**Hand-over after the visit: robot for short-term hire**

The customer rents robots to machine shops that have more orders than hands. A unit stands a few weeks in one shop, loads lathes, welds or grinds, then goes by lorry to the next. New operators crash them. They want a floor-mounted six-axis industrial robot arm, 400 a year.

What it must do
- Carry 20 kg at the tool flange. The load's centre of mass may lie 100 mm ahead of the flange and 80 mm off its axis.
- Reach 1.78 m from the base's turning axis to the wrist centre.
- Turn at the base at 186°/s, and cover the full circle (±180°) with no dead sector.
- Return to a taught point within ±0.05 mm.

What it must fit
- Floor plates 470 mm square, with four M16 anchors on a 330 mm square. The feet must stand wholly on the plate.
- Grippers to ISO 9409-1-50-4-M6. They need 24 V, ten signals and two 6 mm air lines, brought up the arm.
- The firm's own control cabinets: servo drives at 3 × 220 V, with cable hoods of sizes 24B, 16B and 6B.
- A transport frame that takes 310 kg.

What hire does to it
- The base's end stops must meet ISO 10218-1: they halt the outstretched, loaded arm from full speed, without help from software.
- Whatever yields in such a crash, and any worn cable, must be changed on site with the robot still bolted down.
- Units stand in store for months without power. They must know their joint positions when the next customer switches on.
- Coolant splashes and grinding dust: IP54.

---

## What 20 kg at full stretch asks

The load's centre lies √(224² + 80²) = 238 mm from the wrist centre, as the flange is 124 mm ahead of it. With the arm straight, that is 1.82 m from the shoulder axis and 2.02 m from the base axis. I estimate the links at 55 kg (lower arm), 36 kg (elbow with motors), 12 kg (forearm and fork) and 4 kg (tilting wrist).

- Shoulder: 9.81 × (55 × 0.35 + 36 × 0.85 + 12 × 1.3 + 4 × 1.6 + 20 × 1.82) ≈ 1,060 N m.
- Runaway at the base: about 187 kg m² at 186°/s (3.25 rad/s) is 985 J. The motor's rotor adds about 100 J, so the stop must take 1.09 kJ, if the motor no longer drives.

## Link lengths and layout

The shoulder stands 200 mm forward and 500 mm up. The lower arm is 790 mm long, the elbow rises 140 mm and the wrist is 780 mm ahead. Reach is 200 + 790 + √(780² + 140²) = 1,782 mm.

| Choice | Taken | Alternative | Why it loses |
|---|---|---|---|
| Elbow drive | motor on the elbow axis | motor at the shoulder, parallel link | It saves 7 kg × 9.81 × 0.79 m = 54 N m of 1,060, but a link has dead points 180° apart. This elbow turns 250° |
| Lines through the base | flat loom rolling round a pedestal | hollow reducer | The 303 mm motor moves off the axis and needs another gear pair |
| End stop at the base | swinging dog | fixed block | A 36 mm head and a 22 mm lug at 230 mm radius cost 58/230 rad = 14° of the circle |

The lower arm lies on one side. Its weight and the weight of elbow, forearm and load hang on opposite sides of the shoulder bearing, so they partly balance sideways, and the reducer's own pair of bearings carries the rest.

## Drives against loads

| Axis | Holding torque, N m | Rated / peak, N m | Drive |
|---|---|---|---|
| 1 | none | 1,225 / 3,060 | 4 kW, cycloidal 121:1 |
| 2 | 1,060 | 1,225 / 3,060 | the same |
| 3 | about 320 | 412 / 1,029 | 2 kW, cycloidal 126:1 |
| 4 | about 49 | 76 / 216 | 1 kW, spur pair, strain wave 50:1 |
| 5 | about 49 | 63 / 137 | 400 W, belt, strain wave 80:1 |
| 6 | 16 | 22 / 56 | 200 W, strain wave 50:1 |

At 186°/s motor 1 turns at 31 × 121 = 3,750 rpm. Its peak torque accelerates the stretched arm at about 15 rad/s².

The cycloidal units' own paired bearings carry the links. The lower arm is a box about 156 × 105 mm with 8 mm walls. The shoulder's peak torque stresses it to about 19 MPa, so stiffness decides its size.

Axis 4 needs a hollow centre for four wrist lines. Its motor therefore sits 80 mm to the side and drives through 69 and 59 teeth of module 1.25. A tube with a 25 mm bore carries the lines.

Motor 5 lies across the fork's root. At peak torque its belt carries 137/80/0.0159 = 108 N before losses, which changes each span by 54 N. Drawing the motor plate back with 160 N puts 80 N into each span, so both stay taut.

## A stop that gives way once

The turntable's lug swings the dog 26° to either side, against a soft pad. In a runaway the dog lands on a rounded anvil and its shank bends. The shank is 18 mm wide and 20 mm thick, of 42CrMo4 tempered to 29 HRC. Its plastic moment is 20 × 18²/4 × 1,000 MPa = 1.62 kN m. Through 37.5° (0.655 rad) it takes 1.06 kJ. Arm and drum should store some 50 J more as spring.

Two hardened 14 mm dowels pass the blow to the base. At about 9.4 kN m each anchor sees 9.4/(4 × 0.233) = 10 kN sideways. The spent stop comes off the outside of the drum with four M8 screws.

## Materials and processes at 400 a year

| Pieces | Material | Process |
|---|---|---|
| Base, turntable, lower arm, elbow housing | ductile iron | sand cast, milled |
| Forearm, fork, tilt housing, side covers | aluminium A356 | sand cast, machined |
| Stop dog; stop block; stop plate | 42CrMo4; C45; S355 | milled; milled; laser-cut |
| Gears, input shaft, cable tube, tool flange | 42CrMo4 | turned, gears hobbed |
| Spline case and clamp, retainer, trunnion | C45 | turned |
| Adapter, motor cup, caps, lead sleeve | 6061-T6 | turned |
| Motor plate | 6061-T6 | laser-cut, bored |
| Connector box, well cover, battery hatch, shelf, brackets, pressers | S235 | laser-cut, bent where needed |
| Zero block | S235 | milled |
| Gaskets, cable plate | NBR | laser-cut |
| Battery board | FR4 | etched, populated |

This volume pays for patterns but not for dies. Casting asks for draft, rounded inside corners and openings for core prints, so the lower arm has two 64 mm windows, closed by grommets. Iron serves up to the elbow, for stiffness; lower arm and elbow take nearly half of the shoulder's holding torque, which its drive can give. Aluminium castings serve beyond the elbow, where weight has the longest lever.

Motors, reducers, bearings, belt, seals, buffers and connectors are bought.

## Nineteen lines that keep moving

Round axis 1 the lines lie in a flat loom, 49 × 28 mm. It turns back on itself in a bend of 87 mm radius, over eight diameters of the thickest line. The bend rolls only 90° each way for ±180° at the base. At axes 2 and 3 the lines run in 28 mm sleeves, looped over the arm's outer side. A 24 V tool socket with twelve contacts and two air fittings sit at the elbow.

Absolute encoders keep their turns from a battery board behind a small hatch. The cell is changed with the cabinet on.

## Building and servicing it

1. Screw reducers 1 and 2 to the turntable, set it on the base and screw the carrier up from below.
2. Add motors 1 and 2, the stop and the connector box.
3. Hang on the lower arm, then the elbow, which comes complete with its drives.
4. Add adapter and forearm, then the wrist, built on a bench.
5. Draw the harness in link by link as the arm grows.

A 150 × 120 mm hand hole in the drum gives access to the loom's loop. Grease plugs serve the large reducers. Reducer 1 is the exception on site: its carrier screws are reached only from under the base.

## Check against the brief

| Target | Verdict |
|---|---|
| 20 kg, centre 100 mm ahead and 80 mm off | Holding torque met on every axis with estimated link masses, with 13% in hand at axis 2; working cycles to be tested |
| Reach 1.78 m | Met: 1,782 mm |
| 186°/s at the base | Met on the drive's rating, but not at the ends: the controller slows the stretched, loaded arm to 100°/s by 170° |
| Full circle | Met: ±180°, where the dog has just about reached its soft pad |
| ±0.05 mm | To be tested |
| Plate 470 mm, anchors on 330 mm | Met: feet 420 mm square, four 18 mm holes |
| Tool flange, cabinet hoods and supply, air, signals | Met: four M6 on a 50 mm circle with a 31.5 mm pilot; sockets 24B, 16B and 6B; 220 V motors; two 6 mm air lines; twelve contacts for 24 V, its return and ten signals |
| 310 kg | To be weighed: specified at 281 kg |
| Stop to ISO 10218-1 | Not yet safe enough, and to be tested: about 1.11 kJ against 1.09 kJ, or about 2.1 kJ and more if the motor still drives |
| Crash parts and cables changed on site | Not yet met, and to be tested: stop and cables are reached with the robot bolted down, but the lug is cast on the turntable and may yield slightly at its corners. It must become a steel piece screwed on from outside, whose fastening has to be worked out for the blow |
| Positions kept in store | To be tested for the cell's life |
| IP54 | To be tested |

Weak spots:
- The stop has almost no margin, so the first robot needs a crash test. In that crash I estimate 7.1 kN m on reducer 2's bearing, against a momentary rating of 6.9. The dog's force must fall until this is within the rating. The lug is pushed with 9.4/0.23 = 41 kN, most of which goes sideways through reducer 1's bearing. Whether that bears it has to be worked out too, as reducer 1 can't be changed with the robot bolted down; if it doesn't, the force must fall further. The reducers must be inspected afterwards and the axes zeroed anew. A thicker dog would stop the arm sooner and load that bearing more. A motor that still drives in a runaway is not held to the reducer's 3,060 N m: if it is rated at 3,000 rpm, and so at 12.7 N m, and gives three times that at its peak, it pushes with 12.7 × 3 × 121 = 4.6 kN m. The stop would then have to take 1.09 × 9.4/(9.4 − 4.6) = 2.1 kJ, and more at less force. The dog must therefore become longer as well as thicker, so that it takes more energy at less force; its size has to be worked out before the crash test, and it costs height at the rear of the drum, where the connector box below it or the arm's sleeve above it must make room.
- The bearing of axis 4 relies on the controller to limit acceleration by payload. At the base's stop that is no help: with the rotor's share the arm has about 206 kg m² and slows at 9,400/206 = 46 rad/s², so the load alone puts 20 × 2.02 × 46 × 0.78 = 1.4 kN m on this bearing, and forearm and wrist add about 0.4. Its momentary rating must be checked before the crash test; if it is less than the sum, the dog's force must fall further or the bearing must grow.
- The wrist is designed to keep out splashes, not jets.

The model that follows still has the short dog and the cast lug. Its release waits for both to be replaced.

design.py (build123d, millimetres) builds the pieces and their assembly, and ends with product, the parts list, where each made piece names the folder of its shop programs. Its other words: bodies: what moves as one, the first standing still; joins: how the copies of a body hold; joints: a tree, each at 0 in the pose drawn; stops: copies that meet at the end of a range; couples: gears, screws, belts and cables; followers: pushed along until they touch; cables: drawn only; order: each copy with the way it comes from, and how far; show: about six seconds of the product at work; stands: false if it is held, hung or bolted down; mounted: what a wall, door or bench holds; pushed: stays until it is moved on; yearly: how many are made in a year; spec: the ratings, loads, sizes and flows of such a product; drives: what moves each axis; tools: tool points with their payload; tolerances: datums, sizes and fits that matter, by piece. Part 1 of 6:

FILE: design.py
"""Six-axis industrial robot arm: 20 kg payload, 1.78 m reach."""

import math
from functools import cache
from itertools import accumulate
from typing import NamedTuple

from build123d import *


UP, DOWN, FRONT, REAR, FAR, NEAR = (0, 0, 1), (0, 0, -1), (1, 0, 0), (-1, 0, 0), (0, 1, 0), (0, -1, 0)
DRAFT = 1  # of cast walls, degrees
BLEND = 3  # of inside corners in castings
LEAD = 0.8  # lead-in of bores and spigots
PLAY = 0.04  # comes off a spigot that slides into its bore
TIGHT = 0.08  # is added to a spigot that is pressed in
GRIP = 0.02  # comes off a reamed or bored hole that holds a pin or a bearing
LIGHT_GRIP = 0.012  # the same for bearings under 30 across
KEY_ROOM = 0.3  # over a parallel key
POINT = 140  # drill point
PITCH = {3: 0.5, 4: 0.7, 5: 0.8, 6: 1, 8: 1.25, 10: 1.5}
TAP_DRILL = {3: 2.5, 4: 3.3, 5: 4.2, 6: 5, 8: 6.8, 10: 8.5}
CLEARANCE = {3: 3.4, 4: 4.5, 5: 5.5, 6: 6.6, 8: 9, 10: 11}
CAP_HEAD = {3: (5.5, 2.5), 4: (7, 3), 5: (8.5, 4), 6: (10, 5), 8: (13, 6), 10: (16, 8)}  # ISO 4762: across, key
BUTTON_HEAD = {3: (5.7, 1.65, 2), 4: (7.6, 2.2, 2.5), 5: (9.5, 2.75, 3), 6: (10.5, 3.3, 4)}  # ISO 7380: across, high, key
SUNK_HEAD = {3: (6.72, 2)}  # ISO 10642: across, key


class Holes(NamedTuple):
    """Like holes in one face, whose normal points out of the metal."""
    face: Plane
    places: list
    d: float  # of the drill, the reamer or the thread
    depth: float
    kind: str = "drilled"  # or "tapped", "reamed"
    through: bool = False
    sink: tuple = ()  # counterbore: across, deep
    fine: float = 0  # pitch of a fine thread
    runout: float = 1  # so much deeper than a reamer its drill goes; in a jig both go to one stop
    point: float = POINT
    cone: float = 0  # countersink of 90 degrees, across

    @property
    def pitch(self):
        return self.fine or PITCH[self.d]

    @property
    def pilot(self):
        """Diameter and full depth of the drill."""
        if self.kind == "tapped":
            return self.d - self.fine if self.fine else TAP_DRILL[self.d], self.depth + (0 if self.through else 3 * self.pitch)
        if self.kind == "reamed":
            return round(self.d) - (0.2 if self.d < 13 else 0.25), self.depth + (0 if self.through else self.runout)
        return self.d, self.depth


class Bore(NamedTuple):
    """Steps (across, deep) in one face, the widest first."""
    face: Plane
    steps: list
    leads: tuple = (0,)  # the steps that have a lead-in


def facing(at, out, x=None):
    return Plane(at, x_dir=x or (FAR if abs(out[0]) == 1 else FRONT), z_dir=out)


def flipped(plane, offset=0):
    """The plane that looks the other way, offset along the first one's normal."""
    return Plane(plane.origin + plane.z_dir * offset, x_dir=plane.x_dir, z_dir=-plane.z_dir)


def polar(r, angle):
    return r * math.cos(math.radians(angle)), r * math.sin(math.radians(angle))


def radial(r, angle, y, centre=(0, 0)):
    """A face on a barrel whose axis runs along y through centre (x, z)."""
    x, z = polar(1, angle)
    return facing((centre[0] + r * x, y, centre[1] + r * z), (x, 0, z), FAR)


def ring(d, count, start=None):
    """Places on a bolt circle, which straddle the axes unless a start angle is given."""
    return [polar(d / 2, (180 / count if start is None else start) + 360 * k / count) for k in range(count)]


def grid(us, vs):
    return [(u, v) for u in us for v in vs]


def both(size):
    return -size, size


CENTRE = [(0, 0)]
SEAL_RING = (14, 10.2, 1)  # DIN 7603: across, bore, thick
PLUG_THREAD = dict(d=10, kind="tapped", fine=1, sink=(15, SEAL_RING[2]))  # screw plugs DIN 908 M10 x 1, on a spot face
TAPER_THREAD = dict(d=10, depth=12, kind="tapped", fine=1)  # taper plugs DIN 906 M10 x 1
GASKET, GASKET_FITTED = 1, 0.8

# ---------------------------------------------------------------- axes and pose
SHOULDER_X, SHOULDER_Z = 200, 500
ARM_LENGTH = 790
ELBOW_RISE = 140
FOREARM_LENGTH = 780
FLANGE_REACH = 124
ANGLE_2, ANGLE_3, ANGLE_4, ANGLE_5 = 4.5, -5.3, -4, 3  # from arm upright and forearm level
RANGE_1, RANGE_2, RANGE_3, RANGE_4, RANGE_5, RANGE_6 = (-180, 180), (-95, 160), (-170, 80), (-180, 180), (-130, 130), (-360, 360)

FLOOR = Location()
ARM = Pos(SHOULDER_X, 0, SHOULDER_Z) * Rot(0, ANGLE_2, 0)
ELBOW = ARM * Pos(0, 0, ARM_LENGTH) * Rot(0, ANGLE_3, 0)
FOREARM = ELBOW * Pos(0, 0, ELBOW_RISE) * Rot(ANGLE_4, 0, 0)
FORK = FOREARM * Pos(FOREARM_LENGTH, 0, 0)
TILT = FORK * Rot(0, ANGLE_5, 0)


# ---------------------------------------------------------------- bought drive units
class Motor(NamedTuple):
    """Servo motor: z = 0 is the mounting face, the shaft points up, the plugs stand on +x."""
    side: float
    notch: float  # the corner notches begin this far from the middle
    corner: float  # across the flange's corners
    flange: float
    length: float
    cap: tuple  # round encoder cap: across, long
    pilot: tuple  # across, high
    circle: float
    screw: int
    shaft: tuple  # across, long
    shoulder: float
    key: tuple  # wide, standing out
    end_screw: int
    stator: tuple  # outside, inside
    bearing: tuple  # bore, outside, wide


MOTOR_130 = Motor(130, 42, 165, 12, 303, (), (110, 6), 145, 8, (24, 55), 6, (8, 3), 8, (112, 66), (30, 62, 16))
MOTOR_100 = Motor(100, 31.5, 135, 12, 202, (80, 29), (95, 5), 115, 8, (19, 55), 6, (6, 2.5), 6, (86, 50), (25, 52, 15))
MOTOR_100_SHORT = MOTOR_100._replace(length=170)
MOTOR_60 = Motor(60, 20.5, 77, 7, 124, (), (50, 3), 70, 4, (14, 30), 4, (5, 2), 4, (52, 30), (17, 30, 7))
MOTOR_60_SHORT = MOTOR_60._replace(length=96, shaft=(11, 30), key=(4, 1.5))
ANGLE_PLUG_D, ANGLE_PLUG_OUT, ANGLE_PLUG_LEG, ANGLE_PLUG_APART, ANGLE_PLUG_ROWS = 24, 45, 42, 29, (26, 114)
ROUND_PLUG_D, ROUND_PLUG_OUT, PLUG_BASE, PLUG_BASE_OUT, POWER_PLUG_AT = 30, 47, 40, 22, 107
LEAD_PLUG, LEAD_PLUG_AT = (14, 12, 4), (58, 74)  # sockets on the side of motor 6
LEAD_PLUG_HIGH, LEAD_PLUG_NOSE, LEAD_PLUG_KEY = 12, (11, 9, 3.5), 2  # their plugs
REAR_PLUGS, REAR_PLUGS_AT = (28, 30, 17), (7, 13)  # block on the back of motor 5, under the far cover; its sockets: off the middle, high


class Cycloidal(NamedTuple):
    """Two-stage cycloidal reducer: z = 0 is the case's seat, the output looks up."""
    flange: tuple  # across, thick
    pilot: tuple  # across, deep
    front: float
    output: tuple  # across, high
    rear: float  # of the carrier
    planets: float  # face width
    case_screws: tuple  # circle, count, thread, length
    sink: tuple
    output_screws: tuple
    grip: float  # of the link under the output screws
    cranks: float  # circle
    pinion: float
    sleeve: float  # of the input gear, in the lip seal
    seal: float
    motor: Motor
    span: float  # from the motor's face to the seat
    ratio: int


RV_125 = Cycloidal((221, 22), (186, 24), 27, (160, 32), 36, 8, (203, 16, 8, 30), (14, 9), (124, 12, 10, 30), 14, 92, 30, 40, 62, MOTOR_130, 115, 121)
RV_42 = Cycloidal((159, 18), (130, 18), 22, (110, 28), 24, 7, (145, 16, 6, 25), (11, 7), (88, 12, 8, 35), 20, 66, 22, 30, 47, MOTOR_100, 96, 126)
OUTPUT_PILOT = 4  # so deep a link sits on a reducer's output
SEAL_WIDTH, SEAL_DEPTH = 7, 17
O_RING_CORD, O_RING_GROOVE, O_RING_AT = 2.5, (2, 3.4), 6
FACE_RING_CORD, FACE_RING_STEP = 1.5, (2, 1.15)  # O-rings between flat faces; their step or groove: wide, deep
CARRIER_WAY, CARRIER_RING = 10, 40  # the old grease leaves through the middle of a carrier, inside an O-ring
MARK = 3  # zero marks are drilled so wide and deep
SIGHT_PIN, SIGHT_SLOT = (8, 24), 2  # axes 2 and 3 stand at zero when their pin lies in line with a slot of its width, so deep
DOWEL_D, DOWEL_LENGTH, DOWEL_POSITION = 6, 16, 0.02  # the holes of a pair of dowels lie in zones so wide
# A reducer's carrier is centred by its spigot, so its pin is relieved toward the axis and only sets the angle.
DIAMOND_HEAD, DIAMOND_SHANK, DIAMOND_LAND, DIAMOND_WAIST = (5.99, 7), (4, 6), 1, 5.4  # DIN 6321 C 6 x 7: across, long; width of a land; across the relief
DIAMOND_SEAT = dict(d=DIAMOND_SHANK[0] - GRIP, depth=DIAMOND_SHANK[1] + 1, kind="reamed")


class StrainWave(NamedTuple):
    """Closed strain wave unit: z = 0 is the flange's input side, the output looks up."""
    flange: tuple  # across, thick
    case_screws: tuple  # circle, count, thread, length
    front: tuple  # across, high
    rear: tuple  # across, deep
    output: tuple  # across, high
    output_screws: tuple
    spline: float  # pitch circle of the teeth
    bore: float
    ratio: int


WAVE_32 = StrainWave((147, 11), (132, 12, 5, 20), (115, 21), (115, 32.5), (97, 25), (72, 12, 5, 20), 81, 36, 50)
WAVE_20 = StrainWave((95, 10), (87, 12, 3, 20), (81, 17), (64, 14), (58, 19), (48, 8, 4, 12), 51, 0, 50)
WAVE_32_INPUT, WAVE_32_INPUT_SCREWS = (54, 39.5), (45, 6, 4, 12)
WAVE_20_SINK, WAVE_20_RECESS, WAVE_20_CAP = (6.2, 4), (30, 3), (10, 4)
# Axis 5 has a cup set of size 25, built into the wrist's own case and bearings: z = 0 is the circular spline's seat, the cup hangs below
SET_RATIO, SET_RING, SET_SCREWS, SET_TEETH, SET_CUP = 80, (85, 10), (75, 12), 63.5, 21.8
SET_BOSS, SET_BOSS_SCREWS, SET_PILOT, SET_HUB, SET_BORE = (40, 5.3), (30, 8), 20, (25, 15.2), 11
SET_BOSS_THREAD = 6  # drawn to 14 N m, its eight screws carry 210 N m by friction

# ---------------------------------------------------------------- harness
# Round axis 1 the lines lie bare and greased in a flat loom of three rows; round axes 2 and 3 they are bundled in a braided sleeve
LOOM_ROWS = [{"encoder 1": 5, "brake 1": 5, "power 1": 9, "power 2": 9, "brake 2": 5, "encoder 2": 5},
             {"turntable earth": 3.5, "power 3": 10, "power 4": 9, "power 6": 7, "user": 7, "power 5": 7},
             {"air 2": 6, "air 1": 6, "encoder 3": 5, "encoder 6": 5, "encoder 4": 5, "encoder 5": 5, "arm earth": 3.5}]
LOOM, LOOM_CORNER, LOOM_GAP, SLEEVE_D, WRIST_LINES_D = (49, 28), 9, 1, 28, 15
CLIP_REACH, CLIP_SPACER, RIB_SPACER = 25, (13, 30), (16, 15)  # the spacer on the rib keeps the loop of axis 2 over the stop's dog
BUNDLE_LAY = 30  # the lines twist in their bundle by so many degrees a metre


def side_by_side(*sizes):
    """The middles of lines, or of rows, that lie next to each other."""
    ends = list(accumulate(size + LOOM_GAP for size in sizes))
    return [end - (size + LOOM_GAP + ends[-1]) / 2 for end, size in zip(ends, sizes)]


LINE_D = {name: d for row in LOOM_ROWS for name, d in row.items()}
LOOM_PLACES = {name: (u, v) for row, v in zip(LOOM_ROWS, side_by_side(*(max(row.values()) for row in LOOM_ROWS))) for name, u in zip(row, side_by_side(*row.values()))}

# ---------------------------------------------------------------- base
FOOT, FOOT_TOP, FOOT_PAD, FOOT_CORNER, FOOT_PLATE = 420, 18, 88, 24, (4, 14)
ANCHOR_SQUARE, ANCHOR_D, BASE_DOWEL = 330, 18, (188, 140)
DRUM_D, DRUM_WALL, DRUM_TOP = 384, 9, 247
BAND_D, BAND = 390, (222, 240)
DRUM_FLOOR, DRUM_PORT_Z = 26, 85  # the floor carries the pedestal's tilting moment out to the drum
EARTH_ANGLE, EARTH_Z = 160, 112
WINDOW_D, WINDOW_WALL = 64, 8  # holes for grommets
# The upper leg of the loom's loop slides on a shelf, in the part of the well that the loop's bend never reaches
SHELF_R, SHELF_HALF, SHELF_Z, SHELF_SHEET = (116, 173), 57, 199, 2  # degrees to each side of the rear
SHELF_RAMP, SHELF_EAR = (14, 20), 14  # long, degrees; across
LEDGE, LEDGE_R, LEDGE_ANGLES = (24, 24, 18), 175, (144, 216)
SEAT_1_Z = 210
OUTPUT_1_Z = SEAT_1_Z - RV_125.output[1]
PEDESTAL_D, PEDESTAL_WALL, PEDESTAL_CEILING = 186, 12, OUTPUT_1_Z - RV_125.grip - 2
GAUGE_PAD, GAUGE_PAD_AT = (22, 44, 26), (197, -88)
STOP_PAD_X, STOP_WIDTH, STOP_Z = -197, 120, (180, 239)
HAND_HOLE, HAND_HOLE_ANGLE, HAND_HOLE_Z = (150, 120), 30, 128  # to lay and renew the harness's loop, and to drain reducer 1
WELL_COVER, WELL_COVER_SCREWS, WELL_COVER_SHEET, WELL_COVER_CORNER = (29, 144), (26, (-54, 0, 54)), 2, 8  # degrees to each side, heights
PIN_HOLE_1, PIN_HOLE_1_D = (0, DRUM_D / 2 - DRUM_WALL / 2), 4  # at zero a pin drops through the turntable into the drum
# Stop of axis 1: the dog swings against a soft pad, and just beyond it lands on the block's round anvil. In a runaway the lug bends the dog's tempered shank round the anvil,
# which stops the outstretched, loaded arm from full speed (1.1 kJ) and leaves the head lying on the block, still in the lug's way. The stop is the fuse, and is then renewed whole.
DOG_Z, DOG_SWING, DOG_THICK, DOG_FILLET = 199, 26, 20, 10
DOG_NECK, DOG_HEAD = (9, 41), (18, 78)  # half width, above the pin
DOG_PIN, DOG_HUB, DOG_HRC = 14, 26, 29
STOP_DEPTH, STOP_POCKET, STOP_PLATE, STOP_PLATE_LOW = 44, 22.5, 6, 185
STOP_ANVIL, STOP_ANVIL_R, STOP_SLOPE, STOP_WELL = (12, 23.5), 30, 6, 32  # the corner that is rounded, from the pin; its shoulder rises by so many degrees; room round the hub
STOP_CUSHION_D, STOP_CUSHIONS = 16, grid(both(35.6), [32])
STOP_DOWEL, STOP_DOWELS = (14, 32), grid(both(36), [14])  # they take the blow into the base
WAVE_WASHER, DOG_PLAY = (28, 15, 2.4), 0.05
STOP_SCREWS = grid(both(52), [219 - DOG_Z]) + grid(both(37), [195 - DOG_Z])


def on_drum(angle, z, d=DRUM_D):
    """A face on the drum, or on another round about axis 1; its y is upright."""
    return facing((*polar(d / 2, angle), z), (*polar(1, angle), 0), (*polar(1, angle + 90), 0))


DRUM_PORT = facing((-DRUM_D / 2 - 1, 0, DRUM_PORT_Z), REAR)
STOP_FACE = facing((STOP_PAD_X, 0, DOG_Z), REAR, NEAR)
PEDESTAL_FACE = facing((0, 0, OUTPUT_1_Z + OUTPUT_PILOT), UP)
PEDESTAL_BORE = Bore(PEDESTAL_FACE, [(RV_125.output[0], OUTPUT_PILOT)])
PEDESTAL_HOLES = Holes(PEDESTAL_FACE.offset(-OUTPUT_PILOT), ring(*RV_125.output_screws[:2]), CLEARANCE[10], RV_125.grip + 2, through=True)
PEDESTAL_DOWEL = Holes(PEDESTAL_HOLES.face, [(RV_125.output_screws[0] / 2, 0)], **DIAMOND_SEAT)
PEDESTAL_SEATS = Holes(facing((0, 0, PEDESTAL_CEILING), DOWN), PEDESTAL_HOLES.places, 18, 0, sink=(18, 2))
ANCHOR_HOLES = Holes(facing((0, 0, 0), DOWN), grid(both(ANCHOR_SQUARE / 2), both(ANCHOR_SQUARE / 2)), ANCHOR_D, FOOT_TOP, through=True)
DRAIN_HOLES = Holes(facing((0, 0, FOOT_PLATE[0]), DOWN), ring(DRUM_D - 90, 8, 0), 9, DRUM_FLOOR - FOOT_PLATE[0], through=True)
BASE_DOWEL_HOLES = Holes(ANCHOR_HOLES.face, grid([-BASE_DOWEL[0]], both(BASE_DOWEL[1])), 10, FOOT_TOP, "reamed", True)
GAUGE_HOLES = Holes(facing((*GAUGE_PAD_AT, GAUGE_PAD[2]), UP), grid([0], both(11)), 6, 10, "tapped")
BASE_EARTH = Holes(facing((*polar(DRUM_D / 2, EARTH_ANGLE), EARTH_Z), (*polar(1, EARTH_ANGLE), 0), DOWN), CENTRE, 6, DRUM_WALL + 0.5, "tapped", True)
HAND_HOLE_FACE = on_drum(HAND_HOLE_ANGLE, HAND_HOLE_Z)
WELL_COVER_THREADS = [Holes(on_drum(HAND_HOLE_ANGLE + turn, HAND_HOLE_Z), grid([0], WELL_COVER_SCREWS[1]), 5, DRUM_WALL + 0.5, "tapped", True) for turn in both(WELL_COVER_SCREWS[0])]
DRAIN_1 = Holes(on_drum(HAND_HOLE_ANGLE, (PEDESTAL_CEILING + OUTPUT_1_Z) / 2, PEDESTAL_D + 2), CENTRE, **TAPER_THREAD)
DRAIN_1_STEP = 45  # the way is drilled wide so deep, and narrow from there to the middle
DRAIN_1_WAYS = [Holes(PEDESTAL_HOLES.face, CENTRE, CARRIER_WAY, 10), Holes(DRAIN_1.face, CENTRE, DRAIN_1.pilot[0], DRAIN_1_STEP, point=118), Holes(DRAIN_1.face.offset(-DRAIN_1_STEP), CENTRE, 6, PEDESTAL_D / 2 - DRAIN_1_STEP)]
LEDGE_THREADS = Holes(facing((0, 0, SHELF_Z), UP), [polar(LEDGE_R, angle) for angle in LEDGE_ANGLES], 5, 10, "tapped")
DRUM_PIN_HOLE = Holes(facing((0, 0, DRUM_TOP), UP), [PIN_HOLE_1], PIN_HOLE_1_D, 10, "reamed")
STOP_THREADS = Holes(STOP_FACE, STOP_SCREWS, 8, 13, "tapped")
STOP_DOWEL_SEATS = Holes(STOP_FACE, STOP_DOWELS, STOP_DOWEL[0] - GRIP, STOP_DOWEL[1] / 2, "reamed", runout=0, point=118)
STOP_BLOCK_DOWELS = Holes(flipped(Plane.XY), [(x, -y) for x, y in STOP_DOWELS], STOP_DOWEL[0] + GRIP, STOP_DOWEL[1] / 2 + 1, "reamed")
STOP_BLOCK_SEATS = Holes(Plane.XY.offset(STOP_DEPTH), STOP_CUSHIONS, STOP_CUSHION_D, 0, sink=(STOP_CUSHION_D, STOP_POCKET))
STOP_BLOCK_HOLES = Holes(Plane.XY.offset(STOP_DEPTH), STOP_SCREWS, CLEARANCE[8], STOP_DEPTH, through=True)
STOP_BLOCK_PIN = Holes(Plane.XY.offset(STOP_DEPTH - STOP_POCKET), CENTRE, DOG_PIN - GRIP, STOP_DEPTH - STOP_POCKET, "reamed", True)
STOP_PLATE_PIN = Holes(Plane.XY.offset(STOP_PLATE), CENTRE, DOG_PIN + GRIP, STOP_PLATE, "reamed", True)
DOG_HOLE = Holes(Plane.XY.offset(DOG_THICK), CENTRE, DOG_PIN + 0.25, DOG_THICK, through=True)

# ---------------------------------------------------------------- connector box: shut by a welded wall and two gaskets
BOX_WIDTH, BOX_Z, BOX_REAR, BOX_LEAN, BOX_SHEET, BOX_BEND = 252, (6, 177), -335, 12, 2, 10
BOX_STEP, BOX_FRONT = (-212, 20), -157
BOX_FLANGE, BOX_FLANGE_ANGLE, BOX_FLANGE_BEND, BOX_FLANGE_Z = 11, 45, 2, (20, 162)  # the flange runs on so far past its screws
BOX_SCREWS_Z = (48, 93, 138)
BREATHER_AT, BREATHER_D = (-259, -88), 20
EARTH_GROMMET, EARTH_GROMMET_AT = (11, 8, 3.5), (72, 60)  # in the wall: across, its hole, its bore; y, z
ENTRY_PLATE, ENTRY_PLATE_HIGH = (70, 63), 5  # in the wall: across, its hole
FRAME_THICK, FRAME_WIDTH = 5, 11
PANEL = facing((BOX_REAR, 0, BOX_Z[0]), (-math.cos(math.radians(BOX_LEAN)), 0, math.sin(math.radians(BOX_LEAN))), NEAR)
PANEL_HEIGHT = 175
PANEL_SCREWS = grid(both(120.5), (33, 88, 143)) + grid((-60, 0, 60), (6.5, PANEL_HEIGHT - 5.5))
# Heavy-duty connectors 24B, 16B and 6B: middle, cut-out length, hole pitch.
POWER_PORT, ENCODER_PORT, USER_PORT = ((85, 87), 108, 130), ((26, 87), 86, 103), ((-44, 97), 48, 70)
PORTS, PORT_WIDTH, PORT_HOLES_APART, PORT_DEPTH = (POWER_PORT, ENCODER_PORT, USER_PORT), 35, 32, 6
PORT_SCREWS = [(u + du, v + dv) for (u, v), _, pitch in PORTS for du, dv in grid(both(PORT_HOLES_APART / 2), both(pitch / 2))]
HOUSING_FLANGE, HOUSING_HIGH, CLINCH_NUT = (43, 5), 27, (7.9, 2, 5.4, 0.9)  # bulkhead housing; its nuts: across, high, shank across and long
HATCH_AT, HATCH, HATCH_OPENING, HATCH_SCREWS = (-92, 87), (35, 80), (28, 55), grid([0], both(33))
AIR_D, AIR_PORTS, EARTH_AT = 14, [(-51, 38), (-18, 38)], (-8, 112)
BOARD, BOARD_THICK, BOARD_HOLES, BOARD_PLUG = (26, 52), 1.6, grid([0], both(22.5)), (8.5, 0)  # on the back of the hatch, with which it comes out
STANDOFF, STANDOFF_HOLE, STANDOFF_SHANK = 8, 4.2, 4.29  # knurled
DRUM_THREADS = [Holes(on_drum(a, 0), grid([0], BOX_SCREWS_Z), 5, DRUM_WALL + 0.5, "tapped", True) for a in (180 - BOX_FLANGE_ANGLE, 180 + BOX_FLANGE_ANGLE)]
FRAME_THREADS = Holes(Plane.XY, PANEL_SCREWS, 4, FRAME_THICK, "tapped", True)
STANDOFF_HOLES = Holes(Plane.XY, [(HATCH_AT[0] + u, HATCH_AT[1] + v) for u, v in HATCH_SCREWS], STANDOFF_HOLE, BOX_SHEET, through=True)
CLINCH_HOLES = Holes(Plane.XY, PORT_SCREWS, CLINCH_NUT[2], BOX_SHEET, through=True)
HATCH_HOLES = Holes(Plane.XY.offset(BOX_SHEET), BOARD_HOLES, STANDOFF_HOLE, BOX_SHEET, through=True)

# ---------------------------------------------------------------- turntable
TABLE_D, TABLE_RIM, TABLE_CONE = 390, (250, 260), 9
SHROUD_D, SHROUD_WALL, SHROUD_FLOOR, SHROUD_LOW = 208, 8, 298, 331
GEAR_ROOM_1_TOP = 286
BARREL_2_R, SHOULDER_NEAR, SEAT_2_Y, SHOULDER_BLEND = 113, -68, -85, 110
NECK_FOOT, NECK_KNEE = 168, (180, 325)
NECK_POCKET, NECK_POCKET_FLOOR = [(114, 290), (156, 290), (168, 335), (196, 372), (160, 380), (114, 404)], -56
MOTOR_1_Z, MOTOR_2_Y = SEAT_1_Z + RV_125.span, SEAT_2_Y + RV_125.span
MOTOR_2_PAD = (MOTOR_130.side + 6,) * 2, 14  # its sides, its corners
RIBS_X, RIB_WIDTH, RIB_TOP = (-51, 73), 35, 285
OUTLET_X, OUTLET, OUTLET_TOP, OUTLET_REAR, OUTLET_WIDTH, OUTLET_WAIST = -145, (52, 62), 283, -200, 144, 104
GROMMET, GROMMET_THICK, GROMMET_SCREWS = (76, 90), 3, grid(both(32), both(39))
COLLAR_SLEEVE = (6, 2.5, 10, 1)  # in the cable plate's holes: across, long, its collar across and thick
TONGUE, TONGUE_HEAD, TONGUE_X, TONGUE_SHEET, TONGUE_FOOT = (10, 18), (16, 4), -LOOM[0] / 2, 3, 17  # the harness is tied to it, and its head keeps the tie on
LUG, LUG_TOP = [(NECK_FOOT - 10, 30), (TABLE_D / 2, 30), (218, 14), (242, 11)], 274  # half of its plan; its underside lies on the mould's parting
LUG_KEEL, LUG_RELIEF_X, LUG_RELIEF_R, LUG_RELIEF_HIGH, LUG_RELIEF_ANGLE = 2, 221, 16, 11, 52  # toward its tip the lower edges fall back to a keel, so that it bears high on the dog as this bends
ZERO_NOTCH, ZERO_NOTCH_AT = (3, 1.5, 21), 31  # in the rear of the outlet: wide, deep, high; y
REAR_WINDOW, SIDE_WINDOW = [(6, 301), (70, 301), (70, 337)], [(-14, 301), (68, 301), (68, 362)]
SHROUD_BOSS, SHROUD_BOSS_Z, SHROUD_BOSS_Y = (54, 22), 352, 109
RIM_PAD, RIM_PAD_AT = (14, 24), (-5, 91, 427)
BUFFER_D, BUFFER_HIGH, BUFFER_SINK = 26, 16, 14  # polyurethane on a steel base; it gives 10 mm before the screw is reached
BUFFER_2_Y, BUFFER_BLOCK, BUFFER_BLOCK_Y = -114, (42, 21), -129
GUSSET, GUSSET_Y = (30, 18), -106  # under each block: wide, deep at the wall; where it runs out
SIGHT_2_R, SIGHT_LUG = 121, (16, 14, 129)  # lug on the barrel: wide, thick, its top
BUFFERS_2 = [facing((86, BUFFER_2_Y, 397), UP), facing((153, BUFFER_2_Y, 354), (math.cos(math.radians(22)), 0, math.sin(math.radians(22))), FAR)]

SEAT_1 = facing((0, 0, SEAT_1_Z), DOWN)
SEAT_2 = facing((SHOULDER_X, SEAT_2_Y, SHOULDER_Z), NEAR)
MOTOR_1_FACE = facing((0, 0, MOTOR_1_Z), UP, REAR)
MOTOR_2_FACE = facing((SHOULDER_X, MOTOR_2_Y, SHOULDER_Z), FAR, DOWN)
SHROUD_SLOPE = math.degrees(math.atan2(SHOULDER_Z - SHROUD_LOW, SHOULDER_X + SHROUD_D / 2) + math.asin(BARREL_2_R / math.hypot(SHOULDER_Z - SHROUD_LOW, SHOULDER_X + SHROUD_D / 2)))


def reducer_seat(face, size):
    """The bore and the threads that take a cycloidal reducer's case."""
    circle, count, thread, length = size.case_screws
    return Bore(face, [(size.pilot[0], size.pilot[1] + 1)]), Holes(face, ring(circle, count), thread, length - size.flange[1] + size.sink[1] + 2 * PITCH[thread], "tapped")


def motor_seat(face, motor, *steps):
    """The pilot bore and the threads that take a motor, and further steps behind them."""
    return Bore(face, [(motor.pilot[0], motor.pilot[1] + 1), *steps], tuple(range(1 + bool(steps)))), Holes(face, ring(motor.circle, 4), motor.screw, 2 * motor.screw, "tapped")


def seal_steps(size):
    return (size.seal, SEAL_DEPTH), (size.seal - 8, SEAL_DEPTH + 8)


SEAT_1_BORE, SEAT_1_THREADS = reducer_seat(SEAT_1, RV_125)
SEAT_2_BORE, SEAT_2_THREADS = reducer_seat(SEAT_2, RV_125)
MOTOR_1_BORE, MOTOR_1_THREADS = motor_seat(MOTOR_1_FACE, MOTOR_130, *seal_steps(RV_125))
MOTOR_2_BORE, MOTOR_2_THREADS = motor_seat(MOTOR_2_FACE, MOTOR_130, *seal_steps(RV_125))
GROMMET_THREADS = Holes(facing((OUTLET_X, 0, OUTLET_TOP), UP), GROMMET_SCREWS, 4, 9, "tapped")
OUTLET_THREADS = Holes(GROMMET_THREADS.face, grid([-38], both(58)), 6, 10, "tapped")
RIB_SCREWS_Y = (138, 160)
RIB_CLIP_AT = (RIBS_X[0], -RIB_SCREWS_Y[1])  # its thread lies under the harness's clip
RIB_THREADS = Holes(facing((0, 0, RIB_TOP), UP), [RIB_CLIP_AT, *grid([RIBS_X[1]], [-y for y in RIB_SCREWS_Y]), *grid(RIBS_X, RIB_SCREWS_Y)], 8, 16, "tapped")
SHROUD_THREADS = [Holes(facing((0, s * SHROUD_BOSS_Y, SHROUD_BOSS_Z), (0, s, 0)), grid(both(16), [0]), 6, 15, "tapped", True) for s in both(1)]
RIM_THREADS = Holes(facing((RIM_PAD_AT[0], 0, RIM_PAD_AT[2]), REAR), grid(both(RIM_PAD_AT[1]), both(6)), 4, 8, "tapped")
BUFFER_2_THREADS = [Holes(face, CENTRE, 6, 12, "tapped") for face in BUFFERS_2]
TABLE_PIN_HOLE = Holes(facing((0, 0, TABLE_RIM[0]), DOWN), [(PIN_HOLE_1[0], -PIN_HOLE_1[1])], PIN_HOLE_1_D, TABLE_RIM[1] - TABLE_RIM[0] + 1, "reamed", True)
SIGHT_2_HOLE = Holes(facing((SHOULDER_X, SHOULDER_NEAR, SHOULDER_Z + SIGHT_2_R), NEAR), CENTRE, SIGHT_PIN[0] - GRIP, 8, "reamed")
# Reducers 1 to 3 are filled from the motor's side; the old grease is pushed through their discs and leaves by a plug behind the carrier.
GREASE_1 = Holes(facing((0, 0, SHROUD_FLOOR), UP), grid([-30], both(76)), depth=SHROUD_FLOOR - GEAR_ROOM_1_TOP + 1, through=True, **PLUG_THREAD)
GREASE_2 = Holes(radial(BARREL_2_R + 3, 90 + SHROUD_SLOPE, -10, (SHOULDER_X, SHOULDER_Z)), CENTRE, **TAPER_THREAD)
GREASE_2_WAY = Holes(GREASE_2.face, CENTRE, 9, 34)
DRAIN_2 = Holes(MOTOR_2_FACE.offset(-3), [(80, 0)], depth=25, through=True, **PLUG_THREAD)

# ---------------------------------------------------------------- lower arm; y is measured from the robot's middle plane
ARM_FOOT_R, ARM_HEAD_R, ARM_WAIST, ARM_WAIST_Z = 102, 81, 78, (290, 640)
ARM_INNER, ARM_PARTING, ARM_DEEP, ARM_WALL, ARM_EDGE = -118, -130, 110, 8, 12
ARM_BACK = [(-152, -115), (-234, 175), (-213, 650), (-153, 885)]  # corners of the outer face: y, z
ARM_BACK_BLENDS = (300, 350)
ARM_HOLLOW, ARM_WINDOWS = (156, 590), (235, 515)
ARM_WAYS = [(-188, (112, 170)), (-180, (575, 632))]  # the harness's ways from the pockets into the hollow: y, ends
ARM_WAY, ARM_CLIPS_Z = (56, 48), (92, 645)
FOOT_POCKET_R, FOOT_POCKET_TOP, HEAD_POCKET_R, HEAD_POCKET_END = 89, (92, 46), 68, (650, 41)  # a pocket's end: z, radius
CAP_Y, FOOT_CAP_D, HEAD_CAP_D, FOOT_HUB_R, HEAD_HUB_R, FOOT_POCKET_Y, HEAD_POCKET_Y = -146, 148, 112, 82, 75, -139, -131
CAP_THICK, CAP_SKIRT, CAP_PLAY, CAP_CORD, CAP_GROOVE, CAP_HOOK = 3, 3.5, 0.2, 2, (2.65, 1.5), (4, 10)  # groove: wide, deep; hole for a hook: across, from the rim
FOOT_RING_R, HEAD_RING_R = 99, 80
ARM_BOSSES, ARM_BOSS = [(154, -236), (197, -240), (555, -228), (597, -223)], (62, 23)  # z, y of the top
STOP_BAR, STOP_BAR_Y, STOP_NOTCH = (136, 114, 152), -100, (100, 164)  # long, from, to
SIGHT_2_Y, SIGHT_2_HIGH = -86, 18  # lug on the stop bar
SEAT_3_Y = -84
BUFFER_3_Y, BUFFER_3_R, BUFFER_3_ANGLES, BUFFER_3_BLOCK_Y = -102, 102, (223, -57), -88

FOOT_FACE = facing((0, SEAT_2_Y - RV_125.flange[1] - 1, 0), FAR)
HEAD_FACE = facing((0, SEAT_3_Y - RV_42.flange[1] - 1, ARM_LENGTH), FAR)


def arm_hub(face, size, cap):
    """Where the arm sits on a reducer's output: the seat, the recess of the cap, the screw holes and the dowel's."""
    floor = size.output[1] - size.flange[1] - 1
    seat = Bore(face, [(size.pilot[0] + 4, floor - OUTPUT_PILOT), (size.output[0], floor)], (0, 1))
    outside = flipped(face, CAP_Y - face.origin.Y)
    circle, count, thread, _ = size.output_screws
    holes = Holes(face.offset(-floor), ring(circle, count), CLEARANCE[thread], size.grip, through=True)
    return seat, Bore(outside, [(cap, face.origin.Y - floor - size.grip - CAP_Y)]), holes, Holes(holes.face, [(circle / 2, 0)], **DIAMOND_SEAT)


def buffer_3_face(angle, way):
    """The seat of a buffer whose top lies on the ray at that angle about axis 3, and looks round it that way."""
    (x, z), (dx, dz) = polar(BUFFER_3_R, angle), polar(1, angle + 90 * way)
    return facing((x - dx * BUFFER_HIGH, BUFFER_3_Y, ARM_LENGTH + z - dz * BUFFER_HIGH), (dx, 0, dz), FAR)


FOOT_SEAT, FOOT_RECESS, FOOT_HOLES, FOOT_DOWEL = arm_hub(FOOT_FACE, RV_125, FOOT_CAP_D)
HEAD_SEAT, HEAD_RECESS, HEAD_HOLES, HEAD_DOWEL = arm_hub(HEAD_FACE, RV_42, HEAD_CAP_D)
BUFFERS_3 = [buffer_3_face(angle, way) for angle, way in zip(BUFFER_3_ANGLES, both(1))]
BUFFER_3_THREADS = [Holes(face, CENTRE, 6, 12, "tapped") for face in BUFFERS_3]
ARM_EARTH = Holes(facing((CLIP_REACH + 3, FOOT_POCKET_Y, ARM_CLIPS_Z[0] - 2), NEAR, UP), CENTRE, 6, 10, "tapped")
ARM_CLIP_THREADS = [Holes(facing((-CLIP_REACH, y, z), NEAR, DOWN), CENTRE, 6, depth, "tapped", through) for y, z, depth, through in zip((FOOT_POCKET_Y, HEAD_POCKET_Y), ARM_CLIPS_Z, (14, ARM_INNER - HEAD_POCKET_Y), (False, True))]
HUB_DRAINS = [Holes(face.offset(-depth), CENTRE, **{**TAPER_THREAD, "depth": size.grip}, through=True) for (face, ((_, depth),), _), size in ((FOOT_RECESS, RV_125), (HEAD_RECESS, RV_42))]
SIGHT_SLOTS = [(facing((0, y, z), FAR), long) for y, z, long in ((SIGHT_2_Y, STOP_BAR[1] + SIGHT_2_HIGH / 2, SIGHT_2_HIGH), (BUFFER_3_BLOCK_Y, ARM_LENGTH - BUFFER_3_R + 2, 36))]  # middle, long
ARM_BOSS_THREADS = [Holes(facing((0, y, z), NEAR), grid(both(17.5), [0]), 6, 7, "tapped") for z, y in ARM_BOSSES[1:3]]

# ---------------------------------------------------------------- elbow housing, about axis 3
BARREL_3_R, BARREL_3_BACK, MOTOR_3_Y, MOTOR_PAD, MOTOR_PAD_CORNER = 85.5, -41, SEAT_3_Y + RV_42.span, 104, 6
BARREL_3_WALL, BARREL_3_ROOM_R = 8, 73
BARREL_4_R, BARREL_4, SEAT_4_X = 80, (141, 225), 209
MOTOR_4_X, MOTOR_4_Y, GEAR_CASE_X, GEAR_CASE, GEAR_CASE_CORNER, GEAR_CASE_ROUND = 115, 80, (148, 194), 106, 11, 104
NECK = [(0, 50), (60, 52), (100, 82), (143, 89), (143, 108), (198, 108), (198, 64), (186, 58), (70, -36), (20, -66), (0, -66)]
NECK_HOLLOW, NECK_HOLLOW_FLOOR = [(66, 40), (102, 68), (140, 72), (150, 48), (66, -20)], -33
CHEEK, CHEEK_Y, CHEEK_RIB = [(-20, 83), (122, 112), (143, 132), (198, 140), (198, 90), (178, 76), (84, 4)], -81, 11
ELBOW_LUG_R, ELBOW_LUG_ANGLES, ELBOW_LUG_Y = (92, 122), (26, 50), -111
ELBOW_PADS_X, ELBOW_PAD, ELBOW_PAD_TOP = (155, 188), (14, 60), 86
CHEEK_CREASE, CHEEK_CREASE_ANGLE, CHEEK_FALL = (184, 82), 15, 4  # below this line the cheek falls away by that many degrees
CHEEK_PAD, CHEEK_PAD_AT, GREASE_3_ANGLE = (36, 15), (105, 99), 147
CLIP_BOSS, SIGHT_3_Y = (15, 36), -76
# The gears are hobbed from tempered steel and see no quench after it; they dip in oil, and run at 15 m/s at the axis's top speed.
GEAR_MODULE, PINION_TEETH, WHEEL_TEETH, GEAR_WIDTH, BACKLASH, GEARS_X = 1.25, 69, 59, 14, 0.08, 158
GEAR_ROOM_R, PINION_ROOM_R, GEAR_ROOM = 62, 46, (153, 195)
PINION_HUB_D, WHEEL_RECESS = 32, (58, 5)
ZERO_BLOCK, ZERO_BLOCK_X, ZERO_PAD_Y, ZERO_PIN, ZERO_SCREWS = (26, 44, 19), 189, -84, (10, 40), grid([-3], both(14))
BRACKET_Y, BRACKET, BRACKET_LEG, BRACKET_SHEET, BRACKET_X = 138, (62, 78), 29, 2.5, 117
BRACKET_SCREWS, BRACKET_SOCKET, BRACKET_AIR, SOCKET_D = grid([20], both(22)), (34, -13), grid((20, 45), [23]), 24

SEAT_3 = facing((0, SEAT_3_Y, 0), NEAR)
MOTOR_3_FACE = facing((0, MOTOR_3_Y, 0), FAR, REAR)
MOTOR_4_FACE = facing((MOTOR_4_X, MOTOR_4_Y, ELBOW_RISE), REAR, NEAR)
SEAT_4 = facing((SEAT_4_X, 0, ELBOW_RISE), FRONT)
SEAT_3_BORE, SEAT_3_THREADS = reducer_seat(SEAT_3, RV_42)
MOTOR_3_BORE, MOTOR_3_THREADS = motor_seat(MOTOR_3_FACE, MOTOR_100, *seal_steps(RV_42))
MOTOR_4_PILOT, MOTOR_4_THREADS = motor_seat(MOTOR_4_FACE, MOTOR_100_SHORT)
MOTOR_4_BORE = Bore(MOTOR_4_FACE, [(MOTOR_100.pilot[0] + 2 * FACE_RING_STEP[0], FACE_RING_STEP[1]), *MOTOR_4_PILOT.steps], (1,))
SEAT_4_BORE = Bore(SEAT_4.offset(BARREL_4[1] - SEAT_4_X), [(WAVE_32.flange[0] + 2, BARREL_4[1] - SEAT_4_X), (WAVE_32.rear[0], BARREL_4[1] - GEAR_ROOM[1])], (0, 1))
SEAT_4_THREADS = Holes(SEAT_4, ring(*WAVE_32.case_screws[:2]), 5, 11, "tapped")
TUBE_SEAL_BORE = Bore(facing((BARREL_4[0], 0, ELBOW_RISE), REAR), [(RV_42.seal, SEAL_WIDTH + 2), (RV_42.seal - 8, GEAR_ROOM[0] - BARREL_4[0])])
ELBOW_PAD_THREADS = Holes(facing((0, 0, ELBOW_RISE + ELBOW_PAD_TOP), UP), grid(ELBOW_PADS_X, both(22)), 6, 8, "tapped")
ZERO_FACE = facing((ZERO_BLOCK_X, ZERO_PAD_Y, ELBOW_RISE), NEAR)
ZERO_THREADS = Holes(ZERO_FACE, ZERO_SCREWS, 5, 10, "tapped")
BRACKET_FACE = facing((BRACKET_X, BRACKET_Y, ELBOW_RISE), FAR)
BRACKET_THREADS = Holes(BRACKET_FACE, BRACKET_SCREWS, 6, 9, "tapped")
CLIP_THREAD = Holes(facing((68, -73, 109), UP, NEAR), CENTRE, 6, 11, "tapped")
SIGHT_3_HOLE = Holes(radial(BARREL_3_R, 270, SIGHT_3_Y), CENTRE, SIGHT_PIN[0] - GRIP, 8, "reamed", runout=0)
GREASE_3 = Holes(radial(BARREL_3_R, GREASE_3_ANGLE, -55), CENTRE, depth=14, through=True, **PLUG_THREAD)
DRAINS_3 = Holes(facing((0, BARREL_3_BACK, 0), FAR), grid([-60], both(28)), depth=BARREL_3_WALL, through=True, **PLUG_THREAD)
GREASE_4 = Holes(facing((164, CHEEK_Y, 110), NEAR), CENTRE, depth=12, **PLUG_THREAD)
GREASE_4_WAY = Holes(GREASE_4.face, CENTRE, 9, 34)
OIL_LEVEL_4 = Holes(facing((GEAR_CASE_X[1], 98, 114), FRONT), CENTRE, depth=10, through=True, **PLUG_THREAD)  # lets the air out, and shows the level
ZERO_BLOCK_HOLES = Holes(Plane.XY.offset(ZERO_BLOCK[2]), ZERO_SCREWS, CLEARANCE[5], ZERO_BLOCK[2], through=True, sink=(10, 2))
ZERO_BLOCK_PIN = Holes(facing((ZERO_BLOCK[0] / 2, 0, 10), FRONT), CENTRE, ZERO_PIN[0] - GRIP, 13, "reamed")
WHEEL_HOLES = Holes(Plane.XY.offset(GEAR_WIDTH - 2.5), ring(*WAVE_32_INPUT_SCREWS[:2]), CLEARANCE[4], GEAR_WIDTH - 2.5 - WHEEL_RECESS[1], through=True)

# ---------------------------------------------------------------- forearm; its round pieces are built along z, with +x up
OUTPUT_4_X, FOREARM_X, FORK_X = SEAT_4_X + WAVE_32.output[1], 250, 506
ADAPTER_D, ADAPTER_WAIST_D, ADAPTER_REAR, ADAPTER_STEP, ADAPTER_SPIGOT = 160, 154, -8, 3, (96, 4)
ADAPTER_THICK = FOREARM_X - OUTPUT_4_X
TUBE_D, TUBE_BORE, TUBE_SEAT, TUBE_COLLAR, TUBE_END_X = RV_42.sleeve, 25, 32, (38, 3), 142
FOREARM_LONG = FORK_X - FOREARM_X
FOREARM_D, FOREARM_WALL, ROOT_FLANGE, ROOT_CONE, TIP_CONE, TIP_FLANGE, TIP_SPIGOT = 88, 7, (156, 22), 99, 212, (112, 10), (70, 4)
TIP_BORE = 58
SCALLOPS, SCALLOP_RIB, ROOT_FLAT, TIP_FLAT, ROOT_CIRCLE, TIP_CIRCLE = 8, 7, 51, 45, 128, 100
FOREARM_LUGS, FOREARM_LUG, FOREARM_LUG_TOP = (110, 196), (52, 16), 55
# Hardened washers lie on seats that a disc cutter faces from behind; the screws are drawn to 20 and 5 N m, which the casting bears.
ROOT_WASHER, TIP_WASHER, WASHER_SEAT = (15, 8.4, 1.6), (9, 5.3, 1), (1.5, 4.5)  # the seat: deep, the cutter's width
ROOT_CUTTER, TIP_CUTTER, ADAPTER_RING = (57, 84.5), (32, 61.3), 52  # across, from the axis; O-ring on the output of reducer 4

ADAPTER_HOLES = Holes(Plane.XY.offset(ADAPTER_THICK + ADAPTER_SPIGOT[1]), ring(*WAVE_32.output_screws[:2]), CLEARANCE[5], ADAPTER_THICK + ADAPTER_SPIGOT[1], through=True, sink=(10, 8))
ADAPTER_THREADS = Holes(Plane.XY.offset(ADAPTER_THICK), ring(ROOT_CIRCLE, SCALLOPS), 8, 15, "tapped")
ADAPTER_DOWEL = Holes(ADAPTER_THREADS.face, [(ROOT_CIRCLE / 2, 0)], DOWEL_D - GRIP, DOWEL_LENGTH / 2, "reamed")
ADAPTER_MARK = Holes(facing((0, ADAPTER_WAIST_D / 2, (ADAPTER_REAR + ADAPTER_STEP) / 2), FAR), CENTRE, MARK, MARK)  # under the zero pin
ROOT_HOLES = Holes(flipped(Plane.XY), ADAPTER_THREADS.places, CLEARANCE[8], ROOT_FLANGE[1], through=True)
ROOT_DOWEL = Holes(ROOT_HOLES.face, ADAPTER_DOWEL.places, DOWEL_D + GRIP, DOWEL_LENGTH / 2 + 1, "reamed")
TIP_HOLES = Holes(Plane.XY.offset(FOREARM_LONG), ring(TIP_CIRCLE, SCALLOPS), CLEARANCE[5], TIP_FLANGE[1], through=True)

TIP_DOWEL = Holes(TIP_HOLES.face, [(TIP_CIRCLE / 2 - 6, 0)], DOWEL_D - GRIP, DOWEL_LENGTH / 2, "reamed")
FOREARM_LUG_THREADS = Holes(facing((FOREARM_LUG_TOP, 0, 0), FRONT), grid(both(18), FOREARM_LUGS), 5, 8, "tapped")

# ---------------------------------------------------------------- wrist, about its centre
FORK_REAR = FORK_X - FOREARM_LENGTH
FORK_R, FORK_NEAR, FORK_FAR, FORK_GAP, FORK_FLANGE, FORK_EDGE = 54, 82, 68, 52, 11, 7
FORK_TAPER, FORK_TAPER_ANGLE, FORK_NECK, FORK_SHOULDER = -196, 11, (-252, 50), -231
FORK_CROTCH = [(-122, 30), (-140, 60)]
FORK_WALL, TROUGH_FLOORS, TROUGH_WELL = 7, (69, 60), (-122, -52, 59)
FORK_PLATE, FORK_PLATE_X = (50, 34), -201
SEAT_5_Y, TRUNNION_Y, MOTOR_5_X, MOTOR_5_Y, MOTOR_WINDOW, CABLE_WINDOW = 66, 59, -175, 61, (66, 64), (66, 84)
MOTOR_PLATE, MOTOR_PLATE_THICK, MOTOR_PLATE_SCREWS, MOTOR_PLATE_SLIDE = (66, 88), 6, grid(both(19), both(37.5)), 4
MOTOR_POCKET, MOTOR_POCKET_R = (72, 90), 9
BELT_PITCH, BELT_WIDTH, BELT_BACK, BELT_LAND, PULLEY_TEETH, PULLEY_FLANGE, PULLEY_Y = 5, 9, 1.17, 0.57, 20, (35, 1), 84.5  # HTD 5M
BELT_TOOTH = [(0.58, 1.94), (1.07, 1.61), (1.44, 0.97), (1.7, 0)]
PULLEY_WIDTH, PULLEY_RECESS, SHAFT_WASHER = BELT_WIDTH + 1, (21, 2), (20, CLEARANCE[4], 2)
COVER_HIGH, COVER_EDGE, COVER_HOLLOW_EDGE, COVER_WALL, COVER_RIM, COVER_SLOPE = 19, 15, 7, 3.5, 10, (-184, 11)  # the crown falls from there at that angle
COVER_INSET, COVER_SCREW_R, COVER_SEAT, COVER_NOTCH = 0.5, 49, 5, 8
COVER_BOSS_FOOT = 11  # a boss carries the wall round each notch, and narrows to this at the joint to clear the screws of reducer 5
COVER_SCREWS = grid([-222], both(42)) + grid((-98, -8), both(COVER_SCREW_R)) + [(COVER_SCREW_R, 0)]
TILT_SIDE, TILT_HIGH, TILT_TAIL, TILT_CORNER, TILT_NECK_D, TILT_FLANGE, TILT_FRONT = 48, 50, -55, 30, 90, (100, 8), 85
TILT_ROOM, TILT_MOUTH_D, TILT_ROOM_D, TILT_WALL = (-32, 35), 76, 81, 7
TILT_FLOOR_Y, TILT_BOSS_FOOT, TILT_PILOT_D = 37, (43, 0.8), 18  # the boss under the flexspline widens so far below its face
WRIST_BEARING, ROLLER_BEARING = (50, 65, 7), (70, 86, 8)  # 6810-2RS on the far side, crossed rollers RA 7008 UU on the near side
# The crossed roller bearing locates the tilt housing, and both its rings are clamped; the ball bearing's outer ring is clamped, and a spring follows its inner ring.
CLAMP_GAP, PRESSER_SHEET, PRESSER_BOSS = 0.2, 2.5, 99  # the gap stays open under a presser or retainer, which bears on its ring alone
ROLLER_PRESSER, WRIST_PRESSER, RETAINER = (101, 81.5, 92, 8), (84, 61, 75, 6), (74, 45, 55, 8)  # across, bore, circle and number of the screws
RETAINER_THICK, RETAINER_PILOT, BEARING_SPRING = 2.5, 0.8, (54, 50.2, 2.4)
BEARING_Y = TILT_SIDE + CLAMP_GAP
TRUNNION_FLANGE, TRUNNION_BORE, TRUNNION_SHOULDER, TRUNNION_SIZES = 6, 40, 54, (86, 68, 77)  # flange, pilot, circle of the screws
LEAD_SLEEVE, LEAD_SLEEVE_SEAT, LEAD_SLEEVE_END = (38, 32), 36, 57  # it turns with the tilt housing inside the trunnion, round the plugs of motor 6
LEAD_GROMMET, LEADS_6 = (34, 6), (LINE_D["power 6"], LINE_D["encoder 6"])  # in the sleeve's mouth, where it grips both lines
CASE_FLANGE, CASE_COLLAR, CASE_BORE, CASE_NECK, CASE_CIRCLE, SET_LIP = (90, 8), 74, 65, 4.15, 82, 3  # spline case
CASE_RING = 66  # O-ring under the circular spline, which keeps the grease from the belt
INPUT_BEARING, TIP_BEARING, INPUT_COLLAR, INPUT_KEY, CIRCLIP = (12, 24, 6), (8, 16, 5), (15, 1), (4, 1.5, 8), (10.5, 1, 1.1)  # circlip: its groove, thick, the groove's width
INPUT_CAP, INPUT_CAP_BOSS, CLAMP_THICK = (89, 4), 30, 3
CLAMP_Z, INPUT_BEARING_Z = SET_BOSS[1] - SET_CUP + CLAMP_THICK, SET_RING[1] + INPUT_COLLAR[1]
INPUT_KEYS_Z, INPUT_END_Z = (2, 21.2), PULLEY_Y - SEAT_5_Y + PULLEY_WIDTH - PULLEY_RECESS[1] - 0.5
OUTPUT_5_Y, RETAINER_Z = SEAT_5_Y - SET_CUP, BEARING_Y - ROLLER_BEARING[2] - SEAT_5_Y
CASE_END_Z = RETAINER_Z + RETAINER_PILOT + CLAMP_GAP
CUP_RING, CUP_D, CUP_DEPTH, CUP_FLOOR = 8, 80, 19, 11  # adapter of motor 6
CUP_SEAL = 53  # O-ring under motor 6
TOOL_D, TOOL_PILOT, TOOL_CIRCLE = 63, (31.5, 6), 50  # ISO 9409-1-50-4-M6
OUTPUT_6_X = TILT_FRONT + CUP_RING + WAVE_20.output[1]
TOOL_THICK = FLANGE_REACH - OUTPUT_6_X

FORK_FACE = facing((FORK_REAR, 0, 0), REAR, UP)
FORK_PILOT = Bore(FORK_FACE, [(TIP_SPIGOT[0], TIP_SPIGOT[1] + 2)])
FORK_THREADS = Holes(FORK_FACE, TIP_HOLES.places, 5, 12, "tapped")
FORK_DOWEL = Holes(FORK_FACE, TIP_DOWEL.places, DOWEL_D + GRIP, DOWEL_LENGTH / 2 + 1, "reamed")
FORK_SIDES = facing((0, -FORK_NEAR, 0), NEAR), facing((0, FORK_FAR, 0), FAR)
FORK_SEATS = facing((0, CASE_FLANGE[1] - SEAT_5_Y, 0), NEAR), facing((0, TRUNNION_Y, 0), FAR)
FORK_BORES = [Bore(FORK_SIDES[0], [(CASE_FLANGE[0], FORK_NEAR + FORK_SEATS[0].origin.Y), (CASE_COLLAR + 1, FORK_NEAR - FORK_GAP)], (1,)),
              Bore(FORK_SIDES[1], [(TRUNNION_SIZES[0] + 2, FORK_FAR - TRUNNION_Y), (TRUNNION_SIZES[1], FORK_FAR - FORK_GAP)], (1,))]
FORK_SEAT_THREADS = [Holes(face, ring(circle, count), thread, abs(face.origin.Y) - FORK_GAP, "tapped", True) for face, circle, count, thread in zip(FORK_SEATS, (CASE_CIRCLE, TRUNNION_SIZES[2]), (SET_SCREWS[1], 6), (3, 4))]
FORK_MARK, TILT_MARK = (Holes(facing((0, y, z), UP), CENTRE, MARK, MARK) for y, z in ((FORK_GAP + 7, FORK_R), (TILT_SIDE - 8, TILT_HIGH)))
COVER_THREADS = [Holes(face, COVER_SCREWS, 4, 8.5, "tapped") for face in FORK_SIDES]
MOTOR_5_SEAT = facing((MOTOR_5_X, -MOTOR_5_Y, 0), NEAR, REAR)
MOTOR_PLATE_THREADS = Holes(MOTOR_5_SEAT, MOTOR_PLATE_SCREWS, 4, MOTOR_5_Y - TROUGH_FLOORS[1] + FORK_WALL, "tapped", True)
WRIST_CLIP_THREAD = Holes(facing((-126, TROUGH_FLOORS[1], 18), FAR, REAR), CENTRE, 4, 7, "tapped")
MOTOR_5_THREADS = Holes(Plane.XY.offset(MOTOR_PLATE_THICK), ring(MOTOR_60.circle, 4), 4, MOTOR_PLATE_THICK, "tapped", True)
MOTOR_5_BORE = Bore(flipped(Plane.XY), [(MOTOR_60.pilot[0], MOTOR_PLATE_THICK)])
COVER_HOLES = Holes(Plane.XY.offset(COVER_SEAT), COVER_SCREWS, CLEARANCE[4], COVER_SEAT, through=True)
COVER_NOTCHES = [((x, y), (x, y + math.copysign(COVER_RIM + 2, y)) if y else (x + COVER_RIM + 2, y)) for x, y in COVER_SCREWS]  # from each screw out over the edge
TILT_SIDES = [facing((0, s * TILT_SIDE, 0), (0, s, 0)) for s in both(1)]
TILT_SEAT = Bore(TILT_SIDES[0], [(ROLLER_BEARING[1] - GRIP, ROLLER_BEARING[2] - CLAMP_GAP), (ROLLER_BEARING[1] - 5, TILT_SIDE - TILT_FLOOR_Y)])
TILT_BOSS = facing((0, -OUTPUT_5_Y, 0), NEAR)
TILT_PILOT = Bore(TILT_BOSS, [(TILT_PILOT_D, OUTPUT_5_Y - TILT_FLOOR_Y)])
TILT_BOSS_THREADS = Holes(TILT_BOSS, ring(*SET_BOSS_SCREWS), SET_BOSS_THREAD, OUTPUT_5_Y + TILT_ROOM[0], "tapped", True)
TILT_BEARING_BORE = Bore(TILT_SIDES[1], [(WRIST_BEARING[1] - GRIP, WRIST_BEARING[2] - CLAMP_GAP), (WRIST_BEARING[1] - 5, WRIST_BEARING[2] + 1), (LEAD_SLEEVE_SEAT, TILT_SIDE - TILT_ROOM[1])], (0, 2))
LEAD_SLEEVE_Y = TILT_SIDE - TILT_BEARING_BORE.steps[1][1]
PRESSER_THREADS = [Holes(face, ring(*size[2:]), 3, 6.5, "tapped") for face, size in zip(TILT_SIDES, (ROLLER_PRESSER, WRIST_PRESSER))]
ROLLER_PRESSER_HOLES, WRIST_PRESSER_HOLES = (Holes(Plane.XY.offset(PRESSER_SHEET), holes.places, CLEARANCE[3], PRESSER_SHEET, through=True, cone=SUNK_HEAD[3][0]) for holes in PRESSER_THREADS)
RETAINER_THREADS = Holes(Plane.XY.offset(RETAINER_Z + RETAINER_PILOT), ring(*RETAINER[2:]), 3, RETAINER_PILOT + RETAINER_THICK, "tapped", True)
CASE_END_HOLES = Holes(Plane.XY.offset(CASE_END_Z + RETAINER_THICK), RETAINER_THREADS.places, CLEARANCE[3], RETAINER_THICK, through=True, cone=SUNK_HEAD[3][0])
TILT_FACE = facing((TILT_FRONT, 0, 0), FRONT)
TILT_BORE = Bore(TILT_FACE, [(CUP_D, CUP_DEPTH + 3)])
TILT_THREADS = Holes(TILT_FACE, ring(*WAVE_20.case_screws[:2]), 3, 7, "tapped")
TILT_RIM_MARK = Holes(facing((TILT_FRONT - TILT_FLANGE[1] / 2, TILT_FLANGE[0] / 2, 0), FAR), CENTRE, MARK, MARK)
